We sell teaching equipment to schools, colleges and research labs from a catalogue.
Customers now ask us for a six-axis desk arm with a parallel gripper, for robotics lessons, remote handling and recording demonstrations.

1. We expect to sell 300 a year. It is a middle-priced product, so cost matters, but not above the payload. We hold few spares, so the joints should have as much in common as possible.
2. It carries 1.2 kg in the gripper anywhere in its reach. With the gripper taken off, it carries 3 kg on the tool flange.
3. The fingertips reach 700 mm from the base's vertical axis. The base turns through at least 270 degrees.
4. The gripper opens to 100 mm, presses with 40 N a finger, and can pick up a plastic card.
5. Base, shoulder and elbow turn at 180 degrees a second, the wrist joints at 220.
6. One person carries it between rooms: 5 kg with base and gripper. The base covers no more than 140 x 220 mm of the bench.
7. It bolts to our benches and wall frames, which have four M6 holes on a 100 mm square. It must work in both positions.
8. It runs from our 24 V, 350 W supply and takes commands over CAN at 1 Mbit/s.
9. Pupils teach it by pushing it through a motion by hand.
10. If the power fails on the bench, it may sink, but no faster than 60 degrees a second at the shoulder. It need not hold its load.
11. It works in classrooms of up to 35 °C, quietly enough for a teacher to talk over it. No cable should hang where a sleeve can catch it.
12. A small camera must see the fingers. Its bracket has two M3 holes 18 mm apart.

**Design reasoning**

**What a stretched arm asks of its joints**

1. *Lengths.* Shoulder (J2) to elbow (J3) is 264 mm. Elbow to wrist pitch (J4) is 264 along and 60 across, and J4 to the wrist centre is 74. In a straight line that is 264 + √(264² + 60²) + 74 = 609 mm. The fingertips lie 185 further, and J2 sits 20 ahead of the base axis, so they reach 814 mm. The surplus over 700 lets the gripper tilt down onto the bench.

2. *Torque at J2.* With 1.2 kg between the pads, 764 mm out, the load takes 1.2 × 9.81 × 0.764 = 9.0 N m. The arm's own weight adds an estimated 18.3, so J2 must hold about 27 N m. With 3 kg centred at the face of the bare flange the load takes 3 × 9.81 × 0.641 = 18.9, and the lighter arm about 12. On a wall the base joint (J1) carries the same loads with 20 mm more lever.

**One actuator, seven times**

3. *Motors at the joints.* A belt could drive the elbow from a motor at the shoulder. That takes about 0.6 kg off the elbow and saves J2 only 0.6 × 9.81 × 0.264 = 1.6 N m, at the price of a second kind of joint. So every joint, and the gripper, gets a round actuator 57 mm across with a 50 mm frameless motor, its own driver board and two encoders.

4. *Planetary gears.* Strain wave gears have less play, but they cost more and are harder to push by hand. One 8:1 planetary stage at J2 would need a motor of 30.8 / (8 × 0.9) = 4.3 N m, ten times what this motor gives. Two stages give 11.33 × 7.2 = 81.6:1. At 90% efficiency:
   - J1, J2: 0.42 × 81.6 × 0.9 = 30.8 N m rated, 36 peak. J3 is the same unit, held to 24 by its driver.
   - J4: a shorter 0.25 N m motor and 64:1 could give 14 N m. The driver holds it to 6, and 10 peak, to spare the aluminium carrier.
   - J5, J6: 0.42 × 8 × 0.9 = 3 N m, 6.3 peak.

   J1 to J3 are 59 mm long, J4 is 49.8 and the others are 48. A crossed roller bearing carries each output.

5. *No brakes on the bench.* Brakes would add mass and length, and item 10 allows sinking there. When the supply fails, the turning motors power their drivers, which short the windings. On the bench the arm is parked folded on J2's stop.

6. *No fans.* The stator is bonded into the aluminium case. A silicone pad leads the driver's heat into the rear cap.

**Holding a joint at both ends**

7. *Forks.* An arm hung on the output bearing alone would put J1's 36 N m sideways moment on a 32.7 mm roller circle, a pair of 1,100 N forces. A thin ball bearing behind J2 widens the base to 56.5 mm and brings the pair down to 640 N. J3 is held the same way.

8. *J2's seat.* A 5 mm bracket holds J2's front, with two 4 mm dowels for its torque. The rear cap reaches down to the turntable as a second cheek. Over the 59 mm case the sideways pair is 36 / 0.059 = 610 N, which would otherwise bend the bracket.

9. *Links.* Each link is two 4 mm plates, 66 mm apart inside the fork and 30 along the arm, joined by spacers and the next motor's mount. With all of J2's 36 N m at the upper arm's outer window, the stress is 36,000 × 13.9 / 12,070 = 41 MPa, or 83 if the drive plate, through which the torque enters, carried it all. 6061-T6 yields at 276 and bears about 97 in fatigue. The knees are about twice as thick, because the joint's torque twists them.

10. *The hooked forearm.* Both links are 264 long, so a straight forearm would fold J4 onto J2. The 60 mm offset puts J4 beside it. Fully folded, the two cases would be 60 − 57 = 3 mm apart. That would trap a finger, and so would the elbow's crook, where the covers' edges lie 56 mm from J3's axis and would be only 3 degrees apart. So J3's stop stands 25 degrees before folded, which leaves 2 × 56 × sin 14° = 27 mm in the crook (ISO 13854 asks 25) and more between the cases; the hook then only gives the wrist more room beside J2.

11. *Metal stops.* They stand just outside the controller's ranges: ±155 degrees at J1 and J6, ±92 at J4 and J5.

**Wrist, jaws and cable**

12. *Wrist.* J5 stands above the wrist line with its output down, so its axis crosses J6's and the flange is only 32 mm ahead of that point. The gripper's actuator sits in line behind the fingers.

13. *Jaws.* Two lead screws of opposite hand would hold without power, but nobody could push them open. One 40-tooth, module 1 pinion drives two racks at 20 mm radius. The driver holds its actuator to 1.6 N m, which gives 1.6 / 0.020 / 2 = 40 N a finger before friction. Holding 1.2 kg by friction then needs a coefficient of 11.8 / 80 = 0.15, little for rubber. Both fingers run on one size 9 rail, and their pads meet at the tips. A tab on the cross plate takes the camera.

14. *Cable.* One loom of 24 V and CAN visits all seven boards. It rolls round J1 inside a sleeve and coils inside the forks at J2 and J3. A slip ring would only earn its place with endless turning, and J1 turns through 300 degrees.

**Making 300 a year**

- Mounts, plates, caps and brackets: milled from 6061 or, where the load is highest, 7075. No tooling to pay off.
- Cases, flanges, shields and cups: turned, so that bearing and motor seats share an axis.
- Suns and planets: hobbed 16MnCr5, case-hardened. Rings: 42CrMo4 with teeth right through, so a broach can pass.
- Four link covers: moulded PC-ABS, 2 mm walls, 1.2 degrees of draft. They are the large visible surfaces.
- Fingers, clips, sleeve and connector box: PA12, powder printed.
- Bought: motors, bearings, rail, connectors, bushes and screws.

**Assembly and service**

1. Build each actuator from the front: seal, output bearing and ring nut, ring gear, flange, carriers, rotor, stator, then the cap with its board. Two dowels guide the cap before the winding's pins meet the board.
2. Screw J1 to the base plate; add resistor, inlet board, sleeve and box.
3. Fit turntable and bracket, then slide J2 in from the far side with its plug on.
4. Build each link: drive plate, next motor on its mount, spacers, idler plate.
5. Add wrist, J6 and gripper; mesh both racks on centre.
6. Sweep every joint, then close the covers. Their screws lie under stuck-on panels, which peel off for service.

**Check against the brief**

1. Common joints: met; seven actuators in three lengths. Cost: not costed.
2. 1.2 kg: met on torque by calculation, gear life to be tested. J2 about 27 of 30.8 N m; estimates for J3, J4 and J5 are 14.8 of 24, 4.7 of 6 and 2.5 of 3. 3 kg: missed at full stretch, where holding it takes 31 N m or more, all of J2's rating, and moving it takes peak torque. With 3 kg the controller keeps the flange within item 3's reach, 700 − (185 − 32) − 20 = 527 mm from J2: 15.5 + 12 = 27.5 N m, to be tested. The need stays open until the buyer says whether that reach is enough; if not, J2, and J1 for the wall, need stronger motors and gears.
3. Reach 814 mm, base 300 degrees: met.
4. 100 mm: met, as each finger slides 50. 40 N: not yet shown, as 1.6 N m gives it only before friction; the actuator can give 3 N m, so the driver's limit must be raised by the friction measured. Card: to be tested.
5. Speed: to be tested for each joint; with all of them at full rated torque at once it is missed, as point 8 shows. With the standard winding I estimate only 165 degrees a second at J1 to J3 under full rated torque, so the 0.42 N m motors are ordered with a tenth fewer turns, for 165 / 0.9 = 183. Their drivers and pins must be tested at 6.6 A. The peak stays at 14 A, as the pins are made for 15, so J5's and J6's peak is 7 × 0.9 = 6.3 N m.
6. Mass: missed, at an estimated 5.5 kg. As smaller motors carry less, we ask the buyer: will 5.5 kg do, and more with the wall brakes? Footprint 120 x 200 mm: met.
7. Bolt pattern: met, with four 6.6 mm holes on a 100 mm square. On a wall J1 needs about 28 N m with 1.2 kg. With 3 kg it needs about 32 at full stretch, above its rating, and 29 within the 527 mm limit. The 28 and the 29 are close to its 30.8 and are to be tested. Without power the arm swings down, so the wall position is missed: there J1 to J3 need spring-applied brakes, whose mass and length must be worked out.
8. 24 V and CAN wiring: met. 1 Mbit/s: to be tested. 350 W: met with a cap in the controller. With every joint at rated torque and full speed, J1 to J3 would give 269 W and J4 to J6 46, which would take (269 + 46) / 0.9 = 350 W from the motors, before the windings' own losses. So the controller caps the total at 350 W by slowing all joints together, and item 5's speeds are then missed. Either the buyer allows slower moves under full load, or the arm needs a larger supply, with fuse, cable and connectors to suit.
9. Hand guiding: to be tested.
10. Sinking: to be tested; estimated 45 degrees a second with the standard winding, and so up to 45 / 0.9 = 50 with a tenth fewer turns.
11. Heat and noise: to be tested. Cables: partly missed; the loops at J4 to J6 lie outside and need printed guards, with room for them to be worked out.
12. Camera holes: met, two M3 18 mm apart. The camera's view: to be tested.

Some weak spots remain. Gear play of up to an estimated 25 arcminutes is 5.8 mm at the fingertips from J2 alone; if the card test fails because of it, the gears must be made with less backlash. The output sun's flanks see an estimated 1,420 MPa, close to what the steel bears, so gear life needs a test. Walls are thin beside two kinds of pin: 28.5 − 26.75 − 1 = 0.75 mm outside the rear caps' dowels, and 18 − 13.5 − 3 = 1.5 mm outside the output planets' pins in J1 to J3. The stress that the pressed pins put in these walls must be worked out before release.

Open, and not yet in the model below:
- Cable guards, wall brakes: these hold up release.

design.py (build123d, millimetres) builds the pieces and their assembly, and ends with product, the parts list, where each made piece names the folder of its shop programs. Its other words: bodies: what moves as one, the first standing still; joins: how the copies of a body hold; joints: a tree, each at 0 in the pose drawn; stops: copies that meet at the end of a range; couples: gears, screws, belts and cables; cables: drawn only; order: each copy with the way it comes from, and how far; show: about six seconds of the product at work; stands: false if it is held, hung or bolted down; mounted: what a wall, door or bench holds; yearly: how many are made in a year; spec: the ratings, loads, sizes and flows of such a product; drives: what moves each axis; tools: tool points with their payload; tolerances: datums, sizes and fits that matter, by piece. Part 1 of 4:

FILE: design.py
"""A six-axis desk arm with a parallel gripper, 24 V and CAN."""

import math
from collections import defaultdict, namedtuple
from functools import cache

from build123d import *


# ---------------------------------------------------------------- axes
SHOULDER_X, SHOULDER_Z = -20, 112
UPPER_ARM = 264
FOREARM, HOOK = 264, 60  # along the forearm, and across it
WRIST = 74  # J4 to J5
SHOULDER_ANGLE, ELBOW_ANGLE = 30, 50  # from lying back, and from folded
JAW = 50

# ---------------------------------------------------------------- screws
# Every screw in metal is set with medium thread locker
# Only the eight screws of the PC-ABS covers go in dry: they come with a nylon patch, which is harmless to that plastic
PITCH = {2: 0.4, 2.5: 0.45, 3: 0.5, 4: 0.7}
CLEARANCE = {2: 2.2, 2.5: 2.9, 3: 3.4, 4: 4.5}
HEAD = {2: 3.8, 2.5: 4.5, 3: 5.5, 4: 7}
KEY = {2: 1.5, 2.5: 2, 3: 2.5, 4: 3}
COUNTERBORE = {2: 4.1, 3: 6}  # more room round the head than the hole leaves the shank
LOW_HEAD, CASE_SCREW_L = 2, 8  # DIN 7984 M3: flush in a mount, it clamps a whole diameter of metal
SUNK_HEAD = 2.24  # countersunk head, in diameters
LEAD_IN = 0.3
TIGHT, SLIP, GLUE = -0.02, 0.02, 0.05  # on a hole: for a pressed dowel, for one that slides in, for a bonded seat

# ---------------------------------------------------------------- actuator
# z = 0 is the front face, the output points to +z and the plug lies on +x.
CASE_D, SHORT_CASE = 57, 48
SECOND_STAGE = 11  # J1 to J3 are so much longer
CASE_PCD, MOUNT_T = 50, 5
SEAM_Z, SEAM_W, SEAM_DEPTH = -6, 0.5, 0.2  # the line round the front of a two-stage case
NOTCH_W, NOTCH_H, NOTCH_DEPTH = 7, 2.5, 1  # and the four notches in its rim
CAP_H, CAP_FLOOR, CAP_BORE = 11.5, 2.3, 48
CAP_SCREW_R, CAP_NOTCH, CAP_SINK = 26.75, 4.2, 2.2
CAP_PIN_D, CAP_PINS, CAP_PIN_OUT = 2, (105, 255), 4  # two dowels guide the cap before the winding's pins reach the board
KEY_D, KEY_L, KEY_SINK, KEY_Z, KEYWAY = 2, 4, 0.4, -33.5, (2.05, 1.1)  # a dowel through the wall, under the plug, clocks the stator by its keyway
HOOD_W, HOOD_R, HOOD_WALL = 16, 35.2, 1
KEEPER_HEAD, KEEPER_RIBS, KEEPER_L, KEEPER_TAIL_R = 10.5, 4, 15, 33.6  # the plug cover: its ribbed head, the pitch of the ribs, and its low tail
KEEPER_SCREW_AT, KEEPER_SEAT = 12.7, 31.4  # along the cover, and the radius of the screw's seat
WAY_R, WAY_Y, WAY_GRIP = 30.9, 4.2, 0.3  # its two ways pinch the cables by WAY_GRIP
# The bus connector is the XT30(2+2). The cable that comes and the one that goes on are soldered into one plug, under a boot.
PLUG_W, PLUG_T, PLUG_L, NOSE_L, SOCKET_L, PLUG_R = 13.6, 5.2, 4.5, 6, 9, 31.3
BOOT_W, BOOT_T, BOOT_L = 12, 4, 3.5
SOCKET_LEGS = [(0, 4.2, 1.8), (0, -0.8, 1.8), (1, -5, 0.9), (-1, -5, 0.9)]  # place and hole: plus, minus, CAN high, CAN low
TAIL, TAIL_ROOM, TAIL_ROOM_D = 1, 1.3, 4.8  # what stands out under a board, and the pockets for it in the cap's floor
LIP, LIP_D, SPIGOT_D, SPIGOT_H = 1, 35.6, 42, 2  # the spigot centres the case in its mount
PIN_D, PIN_L, PIN_OUT = 3, 8, 3  # the short dowel that clocks the case, and how far it stands out
SEAL, SEAL_GROOVE, SEAL_W, SEAL_Z = 1, 36.75, 1.3, 0.5  # O-ring 35 x 1 on the flange; it keeps in the gears' lithium grease, NLGI 1
ROLLER_D, ROLLER_OD, ROLLER_B, ROLLER_PITCH = 25, 41, 8, 32.7  # crossed roller bearing
NIP, OVERHANG = 0.1, 1  # its inner and its outer ring are so much longer than their seats, so that both are clamped
RETAINER_D, RETAINER_PITCH, RETAINER_T, RETAINER_BORE, RUN_OUT = 44, 0.75, 3.1, 36.8, 1.3  # a ring nut M44 x 0.75, tightened to 25 N m
SPANNER_R, SPANNER_D = 20.1, 1.6  # its four holes
FLANGE_D, FLANGE_H, FLANGE_PCD = 35, 6, 29  # six M3; J6's is the tool flange
PILOT_D, PILOT_H, SHOULDER_D, RELIEF = 10, 1.5, 31, 0.3
PILOT_PLAY = 0.08  # the flange's pilots only lead in, and its two dowels locate
DOWEL_R, DOWEL_D, DOWEL_L, DOWEL_OUT = 9, 3, 20, 2.5
DOWEL_SLIP, TRUE_POSITION = 0.03, 0.02  # play of the flange's dowels, and the zone that their holes and those of the cage's pins lie in
MODULE, BACKLASH, CASE_DEPTH = 0.5, 0.03, 0.1  # each gear is so much thinner: room for the quench, the ring's press and the sun's run-out
# A stage: teeth of sun, planets and ring; the sun's shift, which planets and ring give back; its addendum, cut short for a land of 0.22;
# its bore; the planets' width; and their bush (bore, outside, length, lead-in).
Stage = namedtuple("Stage", "sun planet ring shift tip bore width bush")
LIGHT = Stage(12, 36, 84, 0.3, 0.9, 2.6, 5, (4, 5.5, 4, 0.5))  # 8:1, twice in J4 and once in J5, J6 and the gripper
INPUT = Stage(9, 42, 93, 0.5, 0.8, 2.4, 3, (4, 5.5, 3, 0.5))  # 11.33:1 in J1 to J3
OUTPUT = Stage(15, 39, 93, 0.5, 0.9, 2.6, 8.5, (6, 8, 8, 0.6))  # 7.2:1 in J1 to J3; its flanks see 1,420 MPa at 30.8 N m and a load factor of 1.25
FLOAT, NECK_UNDER = 0.2, 0.15  # end play of the planets; the hob's run-out lies under the root circle
CARRIER_D, CARRIER_T, FIRST_RIM, FIRST_T = 36, 3.2, 4, 2.4  # the output's carrier, and the floating one behind it
CAGE_R, CAGE_POST_D, CAGE_T, CAGE_D, CAGE_BORE = 14.5, 6.6, 1.5, 44, 10  # three posts and a cheek hold the far ends of the wide planets' pins
PIN_PLAY, PIN_GRIP = 0.02, 0.025  # f7 in the bush; tight in the carrier
STATOR_D, STACK, SLIM_STACK, WINDING, WINDING_OD, WINDING_ID = 50, 14, 8, 4, 46.8, 37.6
WINDING_ROOM, STACK_PLAY = WINDING_OD + 2, 0.3  # the cap clears the stator and bears on the housing
STATOR_BORE, ROTOR_D, ROTOR_BORE, ROTOR_OVER, SLOTS, POLES = 35, 33.8, 26, 2, 18, 20
SHIELD_T, HUB_D, HUB_LIP_D, CUP_BORE, CUP_RIM = 1.6, 17, 11, 23.5, 0.8
SHAFT_D, COLLAR_D, COLLAR_L, SHAFT_END_D, SHAFT_SEAT = 5, 6.4, 1.5, 4.5, 4.52
BALL_OD, BALL_B = 13, 4  # 695
ROD_D, ROD_SEAT, ROD_WAY, VENT_D = 2, 16, 2.6, 1.6  # takes the output's angle to the board; it stands on a ledge in the flange
HOLDER_D, HOLDER_L, HOLDER_POCKET = 6, 3, 1.3  # centres the magnet on the rod
# A ten-pole ring for the rotor and a two-pole disc for the output: the ring has no field on the axis, and the disc gives the ring's chip 3 mT in 50.
ROTOR_MAGNET, OUTPUT_MAGNET = (21, 14, 1.5), (4, 2)
BOARD_D, BOARD_T, BOARD_LIFT, BOARD_SCREW_R, BOARD_POST_D = 47, 1.2, 0.6, 15.5, 5
GAP_PAD_D, GAP_PAD_BORE, GAP_PAD_T, GAP_PAD_PLAY = 38, 18, 0.75, 0.3  # squeezed by a fifth between the bridges' copper and the cap's floor
REST_R, REST_D = 27, 3  # bears the board beside its socket
PHASES, THERMISTOR, TERMINAL_R = (60, 180, 300), (220, 240), 21  # the winding's pins, which plug into the board
TERMINAL_D, RECEPTACLE_D, RECEPTACLE_RIM = 1, 1.8, 2.4
IDLER_D, IDLER_OD, IDLER_B, IDLER_COLLAR_D, IDLER_LIP, IDLER_LIP_D = 17, 23, 4, 19, 0.5, 21.5  # 6703
# Three builds: what a second stage adds to the gears' length, the motor's stack, the stages at the motor and at the output, and the ring gear's seat.
Build = namedtuple("Build", "second stack first last ring_d")
SHORT = Build(0, STACK, LIGHT, LIGHT, 46)
SLIM = SHORT._replace(second=LIGHT.width + FIRST_T + 2 * FLOAT, stack=SLIM_STACK)
LONG = Build(SECOND_STAGE, STACK, INPUT, OUTPUT, 49.7)
# Heights in the short actuator. In the others the first stage lies lower by "second", and the rear end by longer().
Z_CARRIER = -LIP - ROLLER_B
Z_SEAT, Z_RING = Z_CARRIER + OVERHANG, Z_CARRIER - CARRIER_T
Z_PLANETS = Z_RING - FLOAT
Z_SHIELD = Z_PLANETS - LIGHT.width - FLOAT
Z_STACK = -38.2  # its back
Z_BALLS = -24.5
Z_MAGNETS = -39.7  # the backs of the two encoder magnets
Z_HOLDER = Z_MAGNETS - HOLDER_POCKET
Z_CAP = CAP_H - SHORT_CASE
Z_FLOOR = CAP_FLOOR - SHORT_CASE
Z_BOARD = Z_FLOOR + BOARD_LIFT
Z_MOUTH = Z_BOARD + BOARD_T + SOCKET_L
Z_BOOT = Z_MOUTH + PLUG_L + BOOT_L
FIRST_PLANET = 90  # degrees on its carrier
STOP, STOP_PLAY = 155, 0.2  # J1 and J6 each meet a pin at this angle, either way
STOP_LUG_R, STOP_LUG_ARC = (FLANGE_D + PIN_D) / 2 + STOP_PLAY, 24  # lugs on the forearm's drive plate, the wrist cheek and the roll bracket each run in a track in the mount's bore
SPIGOT_ROOM = SPIGOT_H + RELIEF  # depth of the spigot's seat behind a stop's track

# ---------------------------------------------------------------- base
PLATE_X, PLATE_Y, PLATE_T, PLATE_R = 120, 200, 8, 7
BOLT_SQUARE, BOLT_HOLE = 100, 6.6  # four M6 to the bench
PLATE_SKIN, PLATE_RIB = 2, 5  # pocketed from below
FOOT_SINK, LUG_R, LUG_W, LUG_T = 1, 37, 10, 6
BOX_X, BOX_Y, BOX_H, BOX_AT, BOX_WALL = 52, 34, 30, -53, 2
BOX_EAR_W, BOX_EAR_T, BOX_EAR_OUT, BOX_EAR_IN = 7, 3, 3.2, 4
FOOT_HEAD_SINK = 3.2  # the heads of the foot's screws end above the plate
DUCT_W, DUCT_H, DUCT_OUT = 19, 16, 2.5
SLEEVE_R, SLEEVE_WALL, SLEEVE_FROM, SLEEVE_ARC = 34, 1.4, 238, 244
TUNNEL_W, TUNNEL_H = 22, 25  # from the box into the sleeve
SHELF_FROM, PINCH_ARC, PINCH_H = 254, 10, 5  # J1's loop rolls on a shelf inside the sleeve, whose end pinches it
EARS, EAR_R, EAR_D, EAR_T = (70, 100), 38.5, 8, 2.5  # hold the sleeve
BASE_BOARD_X, BASE_BOARD_Y, BASE_BOARD_R, BASE_BOARD_T, STANDOFF = 46, 29, 7.5, 1.6, 15
STANDOFF_X, STANDOFF_Y, OUTLET_X, OUTLET_Y = 30, 23.4, 5, 0
STANDOFF_D, STANDOFF_FLATS, STANDOFF_HOLE = 2.5, 5, 2.7  # its thread, its hexagon, and its hole in the board
# The inlet is a Micro-Fit 3.0 header of 2 x 4 poles. It stands through the wall, so that the supply's plug and its latch are all outside.
INLET_W, INLET_H, INLET_L, INLET_NOSE, INLET_X, INLET_PLAY = 15.7, 7.4, 9.9, 6.9, -26.5, 0.3
INLET_POLES, INLET_PITCH, INLET_ROW, INLET_HOLE = 4, 3, 8.92, 1.02  # its first row of legs, from the mouth
INLET_PEG, INLET_PEG_PITCH, INLET_PEG_D = 4.6, 4.7, 3  # and its two pegs
LATCH_W, LATCH_H, CATCH, CATCH_AT, INLET_TONGUE = 5, 3.6, 1.4, 2.8, (15, 2.5)  # room for the latch; the catch; the board's tongue under the header
RESISTOR, RESISTOR_HOLE, RESISTOR_LEGS, RESISTOR_WIRE_X = (20.7, 15.8, 4.8), -5, (5.1, 3), 20.3  # TO-247; half pitch and length of its legs
TABLE_BACK, TABLE_FRONT, TABLE_W, TABLE_T, LEDGE = 19, -26, 28.5, 12, 3.5
TABLE_SCREWS, TABLE_SCREW_Z = (-18, -3.5, 11), 74.5
TABLE_PIN_D, TABLE_PIN_L, TABLE_PIN_OUT = 4, 10, 2.5  # two dowels between the screws take J2's torque
TABLE_HOLE_Y, FLUTE_Y, FLUTE_PITCH, FLUTE_R, FLUTE_DEPTH = -15, -2, 4, 1.6, 0.8  # on its front face
BRACKET_BACK, BRACKET_FRONT = 17, -25
STAY_FRONT, STAY_BACK, STAY_SCREWS = -20, 5, (-16, -7.5, 1)  # J2's cap reaches down over the turntable's far face, as a second cheek
TABLE_BEVEL, TABLE_BEVEL_R = 60, 28.8  # the corner that takes the clip of J1's loop
J2_PLUG, BRACKET_LUG = 315, 232  # degrees from x
BRACKET_LUG_W, BRACKET_LUG_R = 15, 34.8
J2_STOPS, STOP_Y, STOP_R = (-1, 192), 28, 30.3  # from lying back; a step inside the drive plate meets the bracket's back edge, and its lug
STUD_W, STUD_R, STUD_Y = 10, 31, 14  # the turntable's lug

# ---------------------------------------------------------------- upper arm and forearm
FORK, WEB, SHEET = 33, 15, 4  # inner half widths at the root and along the link; plate thickness
UPPER_KNEE, FORE_KNEE = ((36.5, 69), (42, 81)), ((40, 72), (44, 83))  # where the inner and the outer face slope in from the fork
# J3 stops 25 degrees before folded, so that the elbow traps no finger
J3_MIDDLE, J3_SWING, J4_SWING, J5_SWING = 104, 79, 92, 92  # J3's middle from folded; from each joint's middle to where its lug meets the end of the track
KNEE_R, HOOK_ANGLE, HOOK_BEND = 6, 136, 82
CHEEK_R, STRIP, TIP_STRIP, HOOK_SHIFT = 18.5, 15.5, 13.5, 2.5  # half heights
SCREW_ROW = 7
UPPER_SPACERS, FORE_SPACERS = (88, 146), (-74, -136)
UPPER_BOSSES, FORE_BOSSES = (103, 166), (-92, -156)  # cover screws under the panels
UPPER_WINDOWS, FORE_WINDOWS = ((124, 30), (186, 26)), ((-114, 30), (-178, 28))  # centre, length
WINDOW_W = 15
SPACER_X, SPACER_Z, CABLE_WAY = 7, 22, 7
NECK_END, NECK_STEP, NECK_BLEND = 41, 44.5, 16  # from the motor's axis
TONGUE_FROM, TONGUE_TO, TONGUE_SCREWS, CHANNEL_FLOOR = 38, 66, (49, 61.5), -10.5
ELBOW_NECK, WRIST_NECK = 14.5, 13.5  # half heights
BIG_FACE, WRIST_FACE = FLANGE_H - FORK, -22  # y of the front faces of J2 and J3, and of J4
COVER_W, COVER_WALL, COVER_EDGE, COVER_BULGE, SEAM, DRAFT = 39.5, 2, 1.6, 0.7, 0.1, 1.2
BOSS_D, BOSS_BORE, BOSS_FLOOR = 9, 6.2, 1.8
UPPER_END_R, FORE_END_R, MOUTH_R = 21, 21.5, 6
# Cover sections: lower or inner edge (x, z, half width), upper or outer edge (x, z, half width), bevel across, bevel down, crown.
UPPER_ROWS = [
    (-24, -29, 39.5, -24, 39, 39.5, 9, 9, 2.5),
    (10, -29, 39.5, 10, 39, 39.5, 9, 9, 2.5),
    (28, -28.5, 39.5, 28, 35, 39.5, 9, 9, 2.5),
    (46, -24.5, 39, 46, 28, 38.5, 8, 8.5, 2),
    (66, -22, 33, 66, 24, 33, 6, 7.5, 1.5),
    (88, -20.7, 27.5, 88, 22.3, 27.5, 4, 7, 1.2),
    (130, -19.6, 26.1, 130, 21.3, 26.1, 3.5, 6, 1),
    (180, -18.9, 24.5, 180, 20.3, 24.5, 3, 5, 0.8),
    (225, -18.4, 23, 225, 19.3, 23, 2.5, 4.5, 0.8),
]
FORE_ROWS = [
    (-219, 44, 21.2, -219, 77, 21.2, 2, 2, 0.5),
    (-168, 43.5, 23.5, -168, 78.3, 23.5, 2, 2, 0.5),
    (-120, 42.5, 25.7, -120, 79, 25.7, 2, 2, 0.5),
    (-96, 41.3, 26.7, -86, 79.7, 27.2, 2, 2, 0.5),
    (-80, 38.5, 27.8, -63, 80.6, 28.6, 3.5, 3, 0.8),
    (-70, 34.5, 30, -51, 83.5, 31, 6, 5.5, 2),
    (-59, 28, 34, -35, 74.5, 34.5, 6, 5.5, 1.2),
    (-48, 20.5, 38.2, -20, 61, 37.8, 4.5, 4.5, 0.5),
    (-37, 11, 39.5, -5, 45, 39.5, 2.5, 2.5, 0.5),
    (-28, 2.5, 39.5, 8, 29, 39.5, 2, 2, 0.5),
    (-23, -9, 39.5, 19, 11.5, 39.5, 2, 2, 0.5),
    (-23, -25, 39.5, 28, -22, 39.5, 2, 2, 0.5),
]
UPPER_BROW, UPPER_HEEL, UPPER_TIP = (28, 35), (40, -27), ((219.5, -19), (212, 20))
FORE_TIP, FORE_MOUTH = ((-207, 44), (-215, 78)), ((-49, 23), (-22, 30), (4, 38))
PANEL_L, PANEL_W, PANEL_T, PANEL_SKEW, PANEL_R = 91, 16, 0.8, 4, 5
UPPER_PANEL, FORE_PANEL = (135, 0, 26.4, -1.9), (-122, 60, 26.1, 2.6)  # x, z, half width, slope

# ---------------------------------------------------------------- wrist
YAW_FACE, ROLL_FACE = 40, -26
WALL_FRONT, WALL_BACK, WALL_FAR, GUARD_ANGLE, CRANK_R = -36.5, -29.7, 22, 30, 10
WALL_WINDOW_Y, WALL_WINDOW_Z, CRANK_W = 37, 20, 18
CHEEK_SCREWS, CHEEK_SCREW_X = (-3, 5.5, 18), -32.7
WRIST_COVER_SCREWS, WRIST_COVER_SCREW_Y = (11.5, 24), -25
WRIST_OUTLINE = [(-38.5, 29), (-23, 30), (-15, 23), (14.5, 23), (25.5, -18.5), (-21, -18.5), (-35, -13), (-38.5, -5)]
WRIST_COVER_W, WRIST_RIM, WRIST_RETURN = 35, 1.7, -22
ROLL_W = 19  # half width of the roll bracket
ROLL_LUG, ROLL_LUG_W, ROLL_LUG_R = 35, 6, 31.5  # the small lug on its ring, in degrees from the bottom
ADAPTER_T, ADAPTER_RIM, ADAPTER_WEB, RADIAL_Z = 5.5, 4, 5, 3.2
ROLL_PIN_R, ROLL_PIN_ANGLE = 19.2, 15  # J6's stop pin

# ---------------------------------------------------------------- gripper
# z = 0 is its actuator's front face, the fingers point to +z and slide along y; -x is up.
CROSS_L, CROSS_END, END_BLOCK, END_H = 88, 9, 7, 18
CROSS_RIB, CROSS_POCKET = 2.5, 3  # ribs and pockets in the back of the cross plate
TAB_W, TAB_H, TAB_HOLES = 30, 45, 18
BED_W, BED_FROM, BED_H = 11.5, 29, 11.6
KERB_H, KERB_TO, KERB_W = 1.2, 74, 2  # kerbs locate the rail on its bed, and each seat on its carriage
RAIL_ROOM = 0.2  # the rail is pushed against the upper kerb; the lower one stands so far off
RAIL_L, RAIL_W, RAIL_H, RAIL_PITCH, RAIL_SINK = 160, 9, 6.5, 20, 3.5  # size 9 miniature rail
CAR_L, CAR_W, CAR_H, CAR_GAP, CAR_HOLES = 28.9, 20, 10, 2, (15, 10)
CAR_SINK = 0.5  # the seat's screws lie so much deeper, to fill the carriage's short threads
PINION_TEETH, PINION_MODULE, PINION_T, RACK_BACKLASH = 40, 1, 5, 0.06
RACK_BACK, RACK_TEETH, RACK_SCREWS = 28, 20, (20, 29)
RACK_PINS = (14.5, 34.5)  # dowels
SEAT_T, SEAT_L, SEAT_W, LEG_FROM, FINGER_SCREW_X, FINGER_SCREW_Y = 4, 26, 20, 21.5, 15.5, -1
FINGER_IN = 16  # from the carriage's middle to the gripping face
FINGER_EDGE = 0.8  # the bevel behind its tip
# Finger sections: height above the seat, half width, flank, half width of the ridge, thickness.
FINGER_ROWS = [(0, 20, 27, 11, 29), (14, 18.8, 21, 10.5, 27), (38, 15, 13.5, 9.5, 20), (60, 11.2, 7.5, 8.5, 11.5), (74, 8.5, 4, 7.5, 5)]
FINGER_ROOT, FINGER_FACE, FINGER_BACK, FINGER_WEB, FINGER_HEEL = 10, 4, 2.5, 3, 4  # what its two side pockets leave; the bevel under the pad
PAD_FROM, PAD_SEAM, PAD_TO, PAD_T, PAD_PROUD, PAD_HALF = 14, 63, FINGER_ROWS[-1][0], 1.5, 0.5, (16.5, 7.3)

# ---------------------------------------------------------------- harness
CABLE_D = 3.2
CLIP_L, CLIP_W, CLIP_H, CLIP_WAY, CLIP_GRIP = 13, 8, 5, 3.6, 0.4  # the clip squeezes the sleeve by CLIP_GRIP
CLIP_REACH = CLIP_L - CLIP_W / 2 - CLIP_WAY  # from its screw to the cable
CASE_CLIP_TURN = 10  # degrees from screw to cable in the clip for an actuator's case


# ---------------------------------------------------------------- frames
def facing(origin, normal, x_dir=None):
    return Location(Plane(origin=origin, x_dir=x_dir, z_dir=normal))


def heading(angle):
    """A direction in a link's xz plane."""
    return Vector(math.cos(math.radians(angle)), 0, math.sin(math.radians(angle)))


def circle_of(radius, angles, z=0):
    return [Rot(0, 0, angle) * Pos(radius, 0, z) for angle in angles]


def longer(build):
    return build.second + build.stack - STACK


def rear(case, build):
    return case * Pos(0, 0, -longer(build))


def ratio(stage):
    return 1 + stage.ring / stage.sun


def orbit(stage):
    return MODULE * (stage.sun + stage.planet) / 2


def planet_seats(stage):
    return circle_of(orbit(stage), range(FIRST_PLANET, FIRST_PLANET + 360, 120))


def on_case(angle, z):
    """A seat on an actuator's round face; its y runs along the axis."""
    return Rot(0, 0, angle) * facing((CASE_D / 2, 0, z), PX, PY)


PX, NX, PY, NY, PZ, NZ = (1, 0, 0), (-1, 0, 0), (0, 1, 0), (0, -1, 0), (0, 0, 1), (0, 0, -1)
FLIP = Rot(180, 0, 0)
SIX = range(30, 360, 60)
WORLD = Location()
UPPER = Pos(SHOULDER_X, 0, SHOULDER_Z) * Rot(0, -SHOULDER_ANGLE, 0)
FORE = UPPER * Pos(UPPER_ARM, 0, 0) * Rot(0, ELBOW_ANGLE, 0)
PITCHED = FORE * Pos(-FOREARM, 0, HOOK)
CENTRE = PITCHED * Pos(-WRIST, 0, 0)

# Each actuator's case in the frame of the link that holds it, and its flange face in that of the link it drives.
J1_TOP = PLATE_T - FOOT_SINK + SHORT_CASE + SECOND_STAGE
J1_CASE, J1_OUT = facing((0, 0, J1_TOP), PZ, NX), facing((0, 0, J1_TOP + FLANGE_H), PZ, PX)
J2_CASE = facing((SHOULDER_X, BIG_FACE, SHOULDER_Z), NY, heading(J2_PLUG))
J3_CASE, FORK_OUT = facing((0, BIG_FACE, 0), NY, PX), facing((0, -FORK, 0), NY, PX)
J4_CASE, J4_OUT = facing((0, WRIST_FACE, 0), NY, PX), facing((0, WRIST_FACE - FLANGE_H, 0), NY, PZ)
J5_CASE, J5_OUT = facing((-WRIST, 0, YAW_FACE), NZ, NY), facing((0, 0, YAW_FACE - FLANGE_H), NZ, PX)
J6_CASE = facing((ROLL_FACE, 0, 0), NX, NY)
ELBOW_MOUNT = UPPER * Pos(UPPER_ARM, 0, 0) * Rot(0, 180, 0)
ADAPTER = CENTRE * J6_CASE * Pos(0, 0, FLANGE_H)
GRIPPER = CENTRE * facing((ROLL_FACE - FLANGE_H - ADAPTER_T - SHORT_CASE, 0, 0), NX, NZ)
TABLE_Z = J1_TOP + FLANGE_H - MOUNT_T
CHEEK_Y = WRIST_FACE - FLANGE_H
CARRIAGE_Y, SEAT_Z = JAW + FINGER_IN, BED_H + CAR_H

# Screw seats: z points out of the hole.
CASE_SEATS = circle_of(CASE_PCD / 2, SIX)
FLANGE_SEATS = circle_of(FLANGE_PCD / 2, SIX)
DOWEL_SEATS = circle_of(DOWEL_R, (0, 180))
CARRIER_SEATS = circle_of(DOWEL_R, (60, 120, 240, 300))
CASE_PIN = Pos(-CASE_PCD / 2, 0)
CAP_SEATS = circle_of(CAP_SCREW_R, range(60, 360, 60))
FOOT_SEATS = circle_of(CAP_SCREW_R, range(30, 360, 30))  # the caps that carry the arm, J1's and J2's, have twice the screws
CAP_PIN_SEATS = circle_of(CAP_SCREW_R, CAP_PINS)
CAGE_SEATS = circle_of(CAGE_R, range(FIRST_PLANET - 60, 360, 120))
TERMINAL_SEATS = circle_of(TERMINAL_R, PHASES + THERMISTOR)
KEEPER_SCREW, KEY_SEAT = on_case(0, Z_CAP + KEEPER_SCREW_AT), on_case(0, KEY_Z)
BOARD_SEATS = circle_of(BOARD_SCREW_R, (0, 120, 240))
LUG_SEATS = circle_of(LUG_R, range(45, 360, 90))
RADIAL_SEATS = [seat * Rot(0, 90, 0) for seat in circle_of(CAP_BORE / 2, SIX, RADIAL_Z)]
BOX_SEATS = [seat for x in (-1, 1) for seat in (Pos(x * (BOX_X - BOX_EAR_W) / 2, BOX_AT - BOX_Y / 2 - BOX_EAR_OUT) * Rot(0, 0, -90),
                                                Pos(x * (BOX_X / 2 + BOX_EAR_OUT), BOX_AT + BOX_Y / 2 - BOX_EAR_IN) * Rot(0, 0, 90 - 90 * x))]
EAR_SEATS = circle_of(EAR_R, EARS)
STANDOFF_SEATS = [Pos(x * STANDOFF_X / 2, y * STANDOFF_Y / 2) for x in (-1, 1) for y in (-1, 1)]
TABLE_SEATS = [facing((x, BIG_FACE, TABLE_SCREW_Z), NY) for x in TABLE_SCREWS]
TABLE_PIN_SEATS = [facing(((a + b) / 2, BIG_FACE, TABLE_SCREW_Z), NY) for a, b in zip(TABLE_SCREWS, TABLE_SCREWS[1:])]
ROLL_PIN = Rot(0, 0, ROLL_PIN_ANGLE) * Pos(ROLL_PIN_R, 0)
CHEEK_SEATS = [facing((CHEEK_SCREW_X, CHEEK_Y, z), NY) for z in CHEEK_SCREWS]
WRIST_COVER_SEATS = [facing((WALL_FRONT, WRIST_COVER_SCREW_Y, z), NX) for z in WRIST_COVER_SCREWS]
RAIL_SEATS = [Pos(0, side * RAIL_PITCH * k, BED_H) for side in (-1, 1) for k in (2.5, 3.5)]  # its middle bridges the pinion
CAR_SEATS = [Pos(x * CAR_HOLES[0] / 2, y * CAR_HOLES[1] / 2) for x in (-1, 1) for y in (-1, 1)]
RACK_SEATS, RACK_PIN_SEATS = ([Pos((LEG_FROM + RACK_BACK) / 2, y) for y in row] for row in (RACK_SCREWS, RACK_PINS))
FINGER_SEATS = [Pos(x * FINGER_SCREW_X, FINGER_SCREW_Y) for x in (-1, 1)]
INLET, OUTLET = Pos(INLET_X, 0, BASE_BOARD_T), facing((OUTLET_X, OUTLET_Y, BASE_BOARD_T + PLUG_T / 2), PY, PZ)  # their mouths, on the base board
INLET_LEGS = [Pos(INLET_ROW + row * INLET_PITCH, (k - (INLET_POLES - 1) / 2) * INLET_PITCH) for row in (0, 1) for k in range(INLET_POLES)]
INLET_PEGS = [Pos(INLET_PEG, y * INLET_PEG_PITCH / 2) for y in (-1, 1)]
ANGLED_LEGS = Pos(-PLUG_T / 2, 0, 2.5 - SOCKET_L) * Rot(0, 90, 0)
RESISTOR_WIRES = [Pos(RESISTOR_WIRE_X, y * RESISTOR_LEGS[0]) for y in (-1, 1)]
STAY_SEATS = [facing((x, TABLE_W, TABLE_SCREW_Z), PY) for x in STAY_SCREWS]
STAY_T = BIG_FACE + SHORT_CASE + SECOND_STAGE - TABLE_W
TABLE_CLIP = Rot(0, 0, TABLE_BEVEL) * facing((TABLE_BEVEL_R, 0, TABLE_Z + TABLE_T / 2), PX, PY)
YAW_CLIP = facing((WALL_BACK, WALL_FAR - CLIP_W / 2, 24.5), PX, NZ)
SLIM_CLIP, GRIPPER_CLIP = on_case(-37, -27.5) * Rot(0, 0, 180), on_case(34, Z_CAP - 2.2)
UPPER_SCREWS = [(x, z) for x in (*UPPER_SPACERS, *(UPPER_ARM - s for s in TONGUE_SCREWS)) for z in (-SCREW_ROW, SCREW_ROW)]
FORE_SCREWS = [(x, HOOK + z) for x in (*FORE_SPACERS, *(s - FOREARM for s in TONGUE_SCREWS)) for z in (-SCREW_ROW, SCREW_ROW)]
TONGUE_PIN = sum(TONGUE_SCREWS) / 2  # dowels between the screws line up each plate's bore
UPPER_PINS, FORE_PINS = ([(x, level + z) for z in (-SCREW_ROW, SCREW_ROW)] for x, level in ((UPPER_ARM - TONGUE_PIN, 0), (TONGUE_PIN - FOREARM, HOOK)))


# ---------------------------------------------------------------- features
def shifted(frame, seats, z=0):
    return [frame * seat * Pos(0, 0, z) for seat in seats]


def post(d, height, mode=Mode.ADD):
    Cylinder(d / 2, height, align=(Align.CENTER, Align.CENTER, Align.MIN), mode=mode)


def drill(seats, d, depth):
    with Locations(*seats):
        Cylinder(d / 2, depth, align=(Align.CENTER, Align.CENTER, Align.MAX), mode=Mode.SUBTRACT)


def tap(seats, d, depth):
    """A blind thread, drilled two pitches deeper."""
    drill(seats, d, depth)
    drill(seats, d - PITCH[d], depth + 2 * PITCH[d])


def ream(seats, d, depth):
    """A blind hole for a dowel, drilled a little deeper."""
    drill(seats, d, depth)
    drill(seats, round(d - 0.2, 1), depth + 0.5)


def countersink(seats, d, top):
    with Locations(*seats):
        Cone(d / 2, top / 2, (top - d) / 2, align=(Align.CENTER, Align.CENTER, Align.MAX), mode=Mode.SUBTRACT)


def sunk_holes(seats, d, depth):
    drill(seats, CLEARANCE[d], depth)
    countersink(seats, CLEARANCE[d], SUNK_HEAD * d)


def capped_holes(seats, d, depth, sink):
    drill(seats, CLEARANCE[d], depth)
    drill(seats, COUNTERBORE[d], sink)


def flange_holes(face, thick):
    """What a driven piece needs on an output flange: pilot, two dowel holes, six countersunk holes."""
    top = face * Pos(0, 0, thick)
    drill([top], PILOT_D, thick)
    drill(shifted(top, DOWEL_SEATS), DOWEL_D + DOWEL_SLIP, thick)
    sunk_holes(shifted(top, FLANGE_SEATS), 3, thick)


def case_holes(face, bore_depth=MOUNT_T):
    """What a mount needs on an actuator's front face: a bore for the spigot, a hole for the dowel, six counterbored holes."""
    drill([face * FLIP], SPIGOT_D, bore_depth)
    ream([face * CASE_PIN * FLIP], PIN_D + SLIP, PIN_OUT + 0.2)
    capped_holes(shifted(face, CASE_SEATS, MOUNT_T), 3, MOUNT_T, LOW_HEAD)


def stop_track(radius, angle, swing=STOP):
    """The room that a stop pin sweeps to both sides of that angle, with the disc inside it."""
    half = swing - math.degrees(STOP_PLAY / radius)
    with BuildSketch() as sketch:
        SlotArc(Edge.make_circle(radius, start_angle=-half, end_angle=half), PIN_D + 2 * STOP_PLAY, angle)
        Circle(radius - PIN_D / 2)
    return sketch.sketch


def stop_lug(face, angle, way=PY):
    """Stands on the face that lies on a flange, at that heading."""
    with BuildSketch() as sketch:
        SlotArc(Edge.make_circle(STOP_LUG_R, start_angle=-STOP_LUG_ARC / 2, end_angle=STOP_LUG_ARC / 2), PIN_D, angle)
    extrude(face * sketch.sketch, FLANGE_H - SPIGOT_ROOM, way)


def outline(points, plane=Plane.XY):
    return plane * Face(Wire.make_polygon(points))


def turn(*points):
    """Revolves a half section of (diameter, z) about z."""
    revolve(outline([(d / 2, z) for d, z in points], Plane.XZ), Axis.Z)


def break_edges(part, *rims, size=LEAD_IN):
    """Chamfers the circular edges given as (diameter, z)."""
    rounds = part.edges().filter_by(GeomType.CIRCLE)
    chamfer([e for e in rounds for d, z in rims if abs(2 * e.radius - d) < 1e-3 and (e.arc_center - Vector(0, 0, z)).length < 1e-3], size)


def side(y):
    """The xz plane at y; its normal points to -y."""
    return Plane.XZ.offset(-y)


def tangent(point, radius, way):
    """Where a line from the point touches the circle about the origin."""
    angle = math.atan2(point[1], point[0]) + way * math.acos(radius / math.hypot(*point))
    return radius * math.cos(angle), radius * math.sin(angle)


def teeth(module, count, shift, thinner=BACKLASH, tip=1, root=1.25):
    """The face of a 20 degree spur gear with a tooth on +x; each flank is an arc through its involute, or two on a pinion."""
    alpha, pitch, arcs = math.radians(20), module * count / 2, 2 if count < 20 else 1
    base, top, foot = pitch * math.cos(alpha), pitch + module * (tip + shift), pitch - module * (root - shift)
    involute = lambda a: math.tan(a) - a
    half = lambda r: (math.pi / 2 + 2 * shift * math.tan(alpha) - thinner / module) / count + involute(alpha) - involute(math.acos(min(base / r, 1)))
    spot = lambda r, k, way: Vector(r, 0).rotate(Axis.Z, math.degrees(2 * math.pi * k / count + way * half(r)))
    flank = lambda spots: [Edge.make_three_point_arc(*spots[i:i + 3]) for i in range(0, 2 * arcs, 2)]
    edges = []
    for k in range(count):
        rise, fall = ([spot(foot + (top - foot) * i / (2 * arcs), k, way) for i in range(2 * arcs + 1)] for way in (-1, 1))
        edges += [*flank(rise), Edge.make_line(rise[-1], fall[-1]), *flank(fall[::-1]), Edge.make_line(fall[0], spot(foot, k + 1, -1))]
    return Face(Wire(edges))


def sun_teeth(stage):
    return teeth(MODULE, stage.sun, stage.shift, tip=stage.tip)


# ---------------------------------------------------------------- actuator pieces
def housing(build, seats=CAP_SEATS, thread_l=5.4, clips=()):
    back, gears, motor = Z_CAP - longer(build), Z_SHIELD - build.second, Pos(0, 0, -longer(build))
    spigot, bore, relief, lead = SPIGOT_D - 0.05, STATOR_D + GLUE, RETAINER_D + 0.2, build.ring_d + 2 * LEAD_IN
    with BuildPart() as part:
        turn((LIP_D, SPIGOT_H), (spigot, SPIGOT_H), (spigot, 0), (CASE_D, 0), (CASE_D, back), (bore, back), (bore, gears), *[(lead, gears)] * (lead < bore), (build.ring_d, gears + LEAD_IN), (build.ring_d, Z_RING),
             (RETAINER_D, Z_RING), (RETAINER_D, Z_SEAT - RUN_OUT), (relief, Z_SEAT - RUN_OUT), (relief, Z_SEAT), (ROLLER_OD, Z_SEAT), (ROLLER_OD, -LIP), (LIP_D, -LIP))
        break_edges(part, (spigot, SPIGOT_H), (CASE_D, 0), (bore, back), (ROLLER_OD, Z_SEAT))
        drill([Pos(0, 0, SEAL_Z + SEAL_W / 2)], SEAL_GROOVE, SEAL_W)
        if build.second:
            with BuildSketch(Plane.XY.offset(SEAM_Z)):
                Circle(CASE_D)
                Circle(CASE_D / 2 - SEAM_DEPTH, mode=Mode.SUBTRACT)
            extrude(amount=-SEAM_W, mode=Mode.SUBTRACT)
            with BuildSketch():
                with PolarLocations(CASE_D / 2 - NOTCH_DEPTH + NOTCH_W / 2, 4):
                    RectangleRounded(NOTCH_W, NOTCH_W + 1, 1.6)
            extrude(amount=-NOTCH_H, mode=Mode.SUBTRACT)
        tap(CASE_SEATS, 3, 6.8)
        ream([CASE_PIN], PIN_D + TIGHT, PIN_L - PIN_OUT)
        tap([Pos(0, 0, back) * seat * FLIP for seat in seats], 2, thread_l)
        ream([Pos(0, 0, back) * seat * FLIP for seat in CAP_PIN_SEATS], CAP_PIN_D + TIGHT, PIN_L - CAP_PIN_OUT)
        drill([motor * KEY_SEAT], KEY_D + TIGHT, CASE_D / 4)
        drill([motor * KEEPER_SCREW, *clips], 2, CASE_D / 4)
    return part.part


def make_base_housing():
    return housing(LONG, FOOT_SEATS, 6.4)


def make_long_housing():
    return housing(LONG)


def make_slim_housing():
    return housing(SLIM, clips=[SLIM_CLIP])


def make_short_housing():
    return housing(SHORT)


Z_SPIGOT = Z_RING + FLOAT
Z_ROD = Z_SPIGOT + ROD_SEAT


def make_flange():
    stub, pilot, top = Z_CARRIER + NIP, PILOT_D - PILOT_PLAY, FLANGE_H + PILOT_H
    with BuildPart() as part:
        turn((VENT_D, top), (pilot, top), (pilot, FLANGE_H), (FLANGE_D, FLANGE_H), (FLANGE_D, RELIEF - LIP), (SHOULDER_D, RELIEF - LIP), (SHOULDER_D, -LIP),
             (ROLLER_D, -LIP), (ROLLER_D, stub), (pilot, stub), (pilot, Z_SPIGOT), (ROD_D + SLIP, Z_SPIGOT), (ROD_D + SLIP, Z_ROD), (VENT_D, Z_ROD))
        break_edges(part, (pilot, top), (FLANGE_D, FLANGE_H), (FLANGE_D, RELIEF - LIP), (ROLLER_D, stub), (pilot, Z_SPIGOT))
        drill(shifted(WORLD, FLANGE_SEATS, FLANGE_H), 3, FLANGE_H + LIP)
        drill(shifted(WORLD, DOWEL_SEATS, FLANGE_H), DOWEL_D + TIGHT, FLANGE_H - stub)
        capped_holes(shifted(WORLD, CARRIER_SEATS, FLANGE_H), 3, FLANGE_H - stub, FLANGE_H)
    return part.part


CAGE_L = CARRIER_T + OUTPUT.width + 2 * FLOAT


def carrier_features(stage):
    """An output's carrier is screwed and dowelled to the flange, and clamps the bearing's inner ring."""
    turn((PILOT_D, 0), (SHOULDER_D, 0), (SHOULDER_D, -RELIEF), (CARRIER_D, -RELIEF), (CARRIER_D, -CARRIER_T), (PILOT_D, -CARRIER_T))
    drill(planet_seats(stage), stage.bush[0] - PIN_PLAY, CARRIER_T)
    drill(DOWEL_SEATS, DOWEL_D + DOWEL_SLIP, CARRIER_T)
    drill(CARRIER_SEATS, 3, CARRIER_T)


def make_wrist_carrier():
    with BuildPart() as part:
        carrier_features(LIGHT)
        break_edges(part, (PILOT_D, 0))
    return part.part


def make_second_carrier():
    with BuildPart() as part:
        carrier_features(OUTPUT)
        break_edges(part, (PILOT_D, 0))
        with Locations(*shifted(WORLD, CAGE_SEATS, -CAGE_L)):
            post(CAGE_POST_D, CAGE_L - CARRIER_T)
        ends = [Pos(0, 0, -CAGE_L) * seat * FLIP for seat in CAGE_SEATS]
        tap(ends, 2.5, 5.3)
        countersink(ends, 2.5, 3.3)  # clears the cone of the screw's head, which is as high as the cheek
    return part.part


def make_carrier_cheek():
    with BuildPart() as part:
        post(CAGE_D, CAGE_T)
        post(CAGE_BORE, CAGE_T, Mode.SUBTRACT)
        drill(shifted(WORLD, planet_seats(OUTPUT), CAGE_T), OUTPUT.bush[0], CAGE_T)
        sunk_holes([seat * FLIP for seat in CAGE_SEATS], 2.5, CAGE_T)
    return part.part


def sun_spaces(stage):
    return teeth(MODULE, stage.sun, stage.shift, BACKLASH - 2 * SLIP, tip=stage.tip + 0.1, root=0.9)


def floating_carrier(build):
    """The second sun's own teeth are its spline."""
    outside = 2 * (orbit(build.first) + FIRST_RIM)
    with BuildPart() as part:
        turn((0, 0), (outside, 0), (outside, -FIRST_T), (0, -FIRST_T))
        extrude(sun_spaces(build.last), FIRST_T, NZ, mode=Mode.SUBTRACT)
        drill(planet_seats(build.first), build.first.bush[0] - PIN_PLAY, FIRST_T)
    return part.part


def make_first_carrier():
    return floating_carrier(SLIM)


def make_input_carrier():
    return floating_carrier(LONG)


# Planet pins: diameter, length of the journal, length in the carrier.
FIRST_PIN, WRIST_PIN = ((LIGHT.bush[0], LIGHT.width - FLOAT, seat) for seat in (FIRST_T, CARRIER_T))
INPUT_PIN, SECOND_PIN = (INPUT.bush[0], INPUT.width, FIRST_T), (OUTPUT.bush[0], CAGE_L - CARRIER_T + CAGE_T, CARRIER_T)


def pin_seats(d, journal, seat):
    """Diameter and height of a planet pin's journal, and of its end in the carrier."""
    return (d - PIN_PLAY, journal), (d - PIN_PLAY + PIN_GRIP, journal + seat)


def planet_pin(sizes):
    (journal, step), (seat, length) = pin_seats(*sizes)
    with BuildPart() as part:
        turn((0, 0), (journal, 0), (journal, step), (seat, step), (seat, length), (0, length))
        break_edges(part, (journal, 0), (seat, length))
    return part.part


def make_first_pin():
    return planet_pin(FIRST_PIN)


def make_wrist_pin():
    return planet_pin(WRIST_PIN)


def make_input_pin():
    return planet_pin(INPUT_PIN)


def make_second_pin():
    return planet_pin(SECOND_PIN)

def make_retainer():
    """Screws into the housing and shuts the bearing's split outer ring."""
    with BuildPart() as part:
        post(RETAINER_D, RETAINER_T)
        post(RETAINER_BORE, RETAINER_T, Mode.SUBTRACT)
        break_edges(part, (RETAINER_D, RETAINER_T))
        drill(circle_of(SPANNER_R, range(0, 360, 90), RETAINER_T), SPANNER_D, RETAINER_T)
    return part.part


def ring_spaces(stage):
    return teeth(MODULE, stage.ring, -stage.shift, -BACKLASH, tip=1.25, root=0.8)


def ring_gear(build):
    """Knurled outside, so that it holds in the housing when this is hot."""
    length = Z_RING - Z_SHIELD + build.second
    with BuildPart() as part:
        post(build.ring_d + 0.05, length)
        chamfer(part.edges().filter_by(GeomType.CIRCLE), LEAD_IN)
        extrude(ring_spaces(build.last), length, PZ, mode=Mode.SUBTRACT)
    return part.part


def make_long_ring_gear():
    return ring_gear(LONG)


def make_slim_ring_gear():
    return ring_gear(SLIM)


def make_short_ring_gear():
    return ring_gear(SHORT)


def planet(stage):
    width, bore = stage.width, stage.bush[1]
    with BuildPart() as part:
        extrude(teeth(MODULE, stage.planet, -stage.shift, root=1.17), width, PZ)
        post(bore, width, Mode.SUBTRACT)
        break_edges(part, (bore, 0), (bore, width))
    return part.part


def make_first_planet():
    return planet(LIGHT)


def make_input_planet():
    return planet(INPUT)


def make_second_planet():
    return planet(OUTPUT)


def second_sun_back(build):
    return Z_SHIELD - build.second + build.first.width + 2 * FLOAT


def second_sun(build):
    length = Z_PLANETS - second_sun_back(build)
    with BuildPart() as part:
        extrude(sun_teeth(build.last), length, PZ)
        post(build.last.bore, length, Mode.SUBTRACT)
    return part.part


def make_second_sun():
    return second_sun(LONG)


def make_slim_sun():
    return second_sun(SLIM)


Z_CUP, Z_SHAFT_END = Z_BALLS - 2 * BALL_B - 0.5, Z_HOLDER + HOLDER_L + 0.8


def sun_span(build):
    """The first sun's back and front; on the short stack's shaft its teeth run on to the bearing, as its shoulder."""
    back = Z_SHIELD + FLOAT - STACK + build.stack
    return back if build.stack == STACK else Z_BALLS, back + build.first.width


def sun_neck(stage):
    return MODULE * (stage.sun + 2 * stage.shift - 2.5) - NECK_UNDER


def rotor_shaft(build):
    collar, neck, (back, front) = Z_BALLS + COLLAR_L, sun_neck(build.first), sun_span(build)
    with BuildPart() as part:
        extrude(Pos(0, 0, back) * sun_teeth(build.first), front - back, PZ)
        if back > collar:
            turn((0, back), (neck, back), (neck, collar), (COLLAR_D, collar), (COLLAR_D, Z_BALLS), (0, Z_BALLS))
        turn((0, Z_BALLS), (SHAFT_D, Z_BALLS), (SHAFT_D, Z_CUP), (SHAFT_SEAT, Z_CUP), (SHAFT_SEAT, Z_SHAFT_END), (0, Z_SHAFT_END))
        break_edges(part, (SHAFT_SEAT, Z_SHAFT_END))
        drill([WORLD], build.first.bore, -Z_SHAFT_END)
        drill([Pos(0, 0, Z_SHAFT_END) * FLIP], ROD_WAY, Z_BALLS - Z_SHAFT_END)
    return part.part


def make_rotor_shaft():
    return rotor_shaft(SHORT)


def make_slim_shaft():
    return rotor_shaft(SLIM)


def make_long_shaft():
    return rotor_shaft(LONG)


def motor_shield(stack):
    """Closes the gear room, carries the rotor's bearings and seats the stator."""
    outside, seat, front, end = STATOR_D + GLUE - 0.03, BALL_OD + 0.02, Z_SHIELD - STACK + stack, Z_BALLS - 2 * BALL_B
    with BuildPart() as part:
        turn((HUB_LIP_D, front), (outside, front), (outside, Z_STACK + stack), (WINDING_ROOM, Z_STACK + stack), (WINDING_ROOM, front - SHIELD_T), (HUB_D, front - SHIELD_T),
             (HUB_D, end), (seat, end), (seat, Z_BALLS), (HUB_LIP_D, Z_BALLS))
        break_edges(part, (outside, front), (seat, end))
    return part.part


def make_motor_shield():
    return motor_shield(STACK)


def make_slim_shield():
    return motor_shield(SLIM_STACK)


def rotor_cup(stack):
    outside, front, rim, seat, room = ROTOR_BORE - 0.03, Z_STACK + stack + ROTOR_OVER, Z_STACK - ROTOR_OVER, ROTOR_MAGNET[0] + GLUE, HOLDER_D + 1
    with BuildPart() as part:
        turn((CUP_BORE, front), (outside, front), (outside, rim), (ROTOR_BORE + 2, rim), (ROTOR_BORE + 2, rim - CUP_RIM), (seat, rim - CUP_RIM), (seat, Z_MAGNETS), (room, Z_MAGNETS),
             (room, Z_SHAFT_END - FLOAT), (SHAFT_END_D - 0.01, Z_SHAFT_END - FLOAT), (SHAFT_END_D - 0.01, Z_CUP), (CUP_BORE, Z_CUP))
        break_edges(part, (outside, front))
    return part.part


def make_rotor_cup():
    return rotor_cup(STACK)


def make_slim_cup():
    return rotor_cup(SLIM_STACK)


def encoder_rod(build):
    """Of ground bar, h6."""
    with BuildPart() as part:
        post(ROD_D, Z_ROD - Z_MAGNETS + longer(build))
        chamfer(part.edges().filter_by(GeomType.CIRCLE), 0.1)
    return part.part


def make_encoder_rod():
    return encoder_rod(SHORT)


def make_slim_rod():
    return encoder_rod(SLIM)


def make_long_rod():
    return encoder_rod(LONG)


def make_magnet_holder():
    with BuildPart() as part:
        post(HOLDER_D, HOLDER_L)
        post(ROD_D + SLIP, HOLDER_L, Mode.SUBTRACT)
        post(OUTPUT_MAGNET[0] + 2 * GLUE, HOLDER_POCKET, Mode.SUBTRACT)
    return part.part


def hooded(d, width, reach, corner):
    """A disc with the plug's tongue on +x."""
    with BuildSketch() as sketch:
        with Locations((reach / 2, 0)):
            RectangleRounded(reach, width, corner)
        Circle(d / 2)
    return sketch.sketch


def cap_outline(lugs=False):
    with BuildSketch() as sketch:
        add(hooded(CASE_D, HOOD_W, HOOD_R, 1.5))
        if lugs:
            with Locations(*(seat * Pos(-LUG_R / 2, 0) for seat in LUG_SEATS)):
                SlotCenterToCenter(LUG_R, LUG_W)
        fillet([v for v in sketch.vertices() if abs(math.hypot(v.X, v.Y) - CASE_D / 2) < 1e-3 and abs(v.Y) > 1], 1.6)
    return sketch.sketch


def cap_features(skirt=0, seats=CAP_SEATS, sink=CAP_SINK):
    """What all rear caps share: hood, stator room, board room with its posts, pockets under the solder joints, dowel holes, and the screws' pockets."""
    back = Plane.XY.offset(-SHORT_CASE - skirt)
    extrude(Pos(0, 0, -SHORT_CASE) * cap_outline(), CAP_H, PZ)
    extrude(Pos(0, 0, Z_FLOOR) * hooded(CAP_BORE, HOOD_W - 2 * HOOD_WALL, HOOD_R - HOOD_WALL, 1.6), CAP_H, PZ, mode=Mode.SUBTRACT)
    drill([Pos(0, 0, Z_CAP)], STATOR_D + STACK_PLAY, Z_CAP - Z_STACK + STACK_PLAY)
    drill([Pos(0, 0, Z_CAP)], WINDING_ROOM, Z_CAP - Z_BOARD - BOARD_T)
    with Locations(*shifted(WORLD, BOARD_SEATS, Z_FLOOR)):
        post(BOARD_POST_D, BOARD_LIFT)
    with Locations((REST_R, 0, Z_FLOOR)):
        post(REST_D, BOARD_LIFT)
    drill(shifted(WORLD, TERMINAL_SEATS, Z_FLOOR), TAIL_ROOM_D, TAIL_ROOM)
    with BuildSketch(Plane.XY.offset(Z_FLOOR)) as tails:
        with Locations((PLUG_R, 0)):
            RectangleRounded(PLUG_T, PLUG_W - 0.4, 1.6)
    extrude(tails.sketch, TAIL_ROOM, NZ, mode=Mode.SUBTRACT)
    drill(shifted(WORLD, BOARD_SEATS, Z_BOARD), 2, BOARD_LIFT + CAP_FLOOR)
    drill(shifted(WORLD, seats, Z_CAP), CLEARANCE[2], CAP_H)
    ream(shifted(WORLD, CAP_PIN_SEATS, Z_CAP), CAP_PIN_D + SLIP, CAP_PIN_OUT + 0.5)
    countersink(shifted(WORLD, CAP_PIN_SEATS, Z_CAP), CAP_PIN_D + SLIP, CAP_PIN_D + 2 * LEAD_IN)
    with BuildSketch(back) as pockets:
        with Locations(*(seat * Pos(1, 0) for seat in seats)):
            SlotCenterToCenter(2, CAP_NOTCH)
    extrude(pockets.sketch, sink + skirt, PZ, mode=Mode.SUBTRACT)


def make_rear_cap():
    with BuildPart() as part:
        cap_features()
    return part.part


IDLER_GAP = FORK - IDLER_LIP - BIG_FACE - SHORT_CASE - SECOND_STAGE


def idler_stub():
    collar = -SHORT_CASE - IDLER_GAP
    turn((0, -SHORT_CASE), (IDLER_COLLAR_D, -SHORT_CASE), (IDLER_COLLAR_D, collar), (IDLER_D - 0.02, collar), (IDLER_D - 0.02, collar - IDLER_B + LEAD_IN), (IDLER_D - 0.02 - 2 * LEAD_IN, collar - IDLER_B), (0, collar - IDLER_B))


def make_idler_cap():
    with BuildPart() as part:
        cap_features()
        idler_stub()
    return part.part


def make_shoulder_cap():
    """J2's idler cap. Its stay and the shoulder bracket hold the case at both ends."""
    own = rear(J2_CASE, LONG).inverse()
    corners = [(STAY_FRONT, TABLE_Z + LEDGE), (STAY_BACK, TABLE_Z + LEDGE), (STAY_BACK, SHOULDER_Z), (STAY_FRONT, SHOULDER_Z)]
    with BuildPart() as part:
        with BuildSketch(Plane.XY.offset(-SHORT_CASE)):
            add(cap_outline())
            Polygon(*(tuple((own * Pos(x, 0, z)).position)[:2] for x, z in corners), align=None)
            fillet([v for v in vertices() if abs(math.hypot(v.X, v.Y) - CASE_D / 2) < 1e-3 and v.Y < -HOOD_W], 3.2)
        extrude(amount=STAY_T)
        cap_features(seats=FOOT_SEATS)
        idler_stub()
        drill(shifted(own, STAY_SEATS, STAY_T), CLEARANCE[4], STAY_T)
    return part.part


def make_foot():
    with BuildPart() as part:
        extrude(Pos(0, 0, FOOT_SINK - SHORT_CASE) * cap_outline(lugs=True), LUG_T, PZ)
        cap_features(seats=FOOT_SEATS, sink=FOOT_HEAD_SINK)
        drill(shifted(WORLD, LUG_SEATS, FOOT_SINK + LUG_T - SHORT_CASE), CLEARANCE[4], LUG_T)
    return part.part


def make_gripper_cap():
    rim = -SHORT_CASE - ADAPTER_T  # the hood lies as on every other cap, the rim 5.5 nearer the wrist
    with BuildPart() as part:
        turn((CAP_BORE, -SHORT_CASE), (CASE_D, -SHORT_CASE), (CASE_D, rim), (CAP_BORE, rim))
        break_edges(part, (CAP_BORE, rim))
        cap_features(ADAPTER_T)
        wall = (CASE_D - CAP_BORE) / 2
        seats = shifted(Pos(0, 0, rim), RADIAL_SEATS, wall + LEAD_IN)
        drill(seats, CLEARANCE[2.5], wall + 2 * LEAD_IN)
        countersink(seats, CLEARANCE[2.5], SUNK_HEAD * 2.5 + 2 * LEAD_IN)
        drill([GRIPPER_CLIP], 2, wall + LEAD_IN)
    return part.part


def make_plug_cover():
    """Keeps the plug home by its shoulder, and grips both cables."""
    inward, play = (Align.MAX, Align.CENTER, Align.MAX), 0.15
    with BuildPart() as part:
        with Locations((HOOD_R, 0, Z_CAP + KEEPER_HEAD)):
            Box(HOOD_R / 2, HOOD_W, KEEPER_HEAD - 0.2, align=inward)
            chamfer(part.edges().filter_by(Axis.Z).group_by(Axis.X)[-1], 0.4)
            with GridLocations(1, KEEPER_RIBS, 1, 3):
                Box(1, KEEPER_RIBS / 2, KEEPER_HEAD - 0.2, align=(Align.CENTER, Align.CENTER, Align.MAX))
        with Locations((KEEPER_TAIL_R, 0, Z_CAP + KEEPER_L)):
            Box(HOOD_R / 2, HOOD_W, KEEPER_L - KEEPER_HEAD, align=inward)
        drill([WORLD], CASE_D, SHORT_CASE)
        for thick, wide, end in ((PLUG_T, PLUG_W, Z_MOUTH + PLUG_L), (BOOT_T, BOOT_W, Z_BOOT)):
            with Locations((PLUG_R + thick / 2 + play, 0, end + play)):
                Box(HOOD_R, wide + 2 * play, KEEPER_L, align=inward, mode=Mode.SUBTRACT)
        with BuildSketch(Plane.XY.offset(Z_CAP)):
            with Locations(*((WAY_R - PLUG_T / 2, y) for y in (-WAY_Y, WAY_Y))):
                SlotCenterToCenter(PLUG_T, CABLE_D - WAY_GRIP)
        extrude(amount=KEEPER_L, mode=Mode.SUBTRACT)
        with Locations((KEEPER_SEAT, 0, Z_CAP + KEEPER_HEAD)):
            Box(HOOD_R, HEAD[2] + 0.3, KEEPER_L, align=(Align.MIN, Align.CENTER, Align.MIN), mode=Mode.SUBTRACT)
        drill(shifted(WORLD, [KEEPER_SCREW], KEEPER_SEAT - CASE_D / 2), CLEARANCE[2], HOOD_R / 2)
    return part.part


def socket_holes(seat, depth):
    for x, y, d in SOCKET_LEGS:
        drill([seat * Pos(x, y)], d, depth)


def driver_outline():
    with BuildSketch() as sketch:
        add(hooded(BOARD_D, HOOD_W - 3 * HOOD_WALL, HOOD_R - HOOD_WALL - 0.3, 1.5))
        fillet([v for v in sketch.vertices() if abs(math.hypot(v.X, v.Y) - BOARD_D / 2) < 1e-3 and abs(v.Y) > 1], 1)
    return sketch.sketch
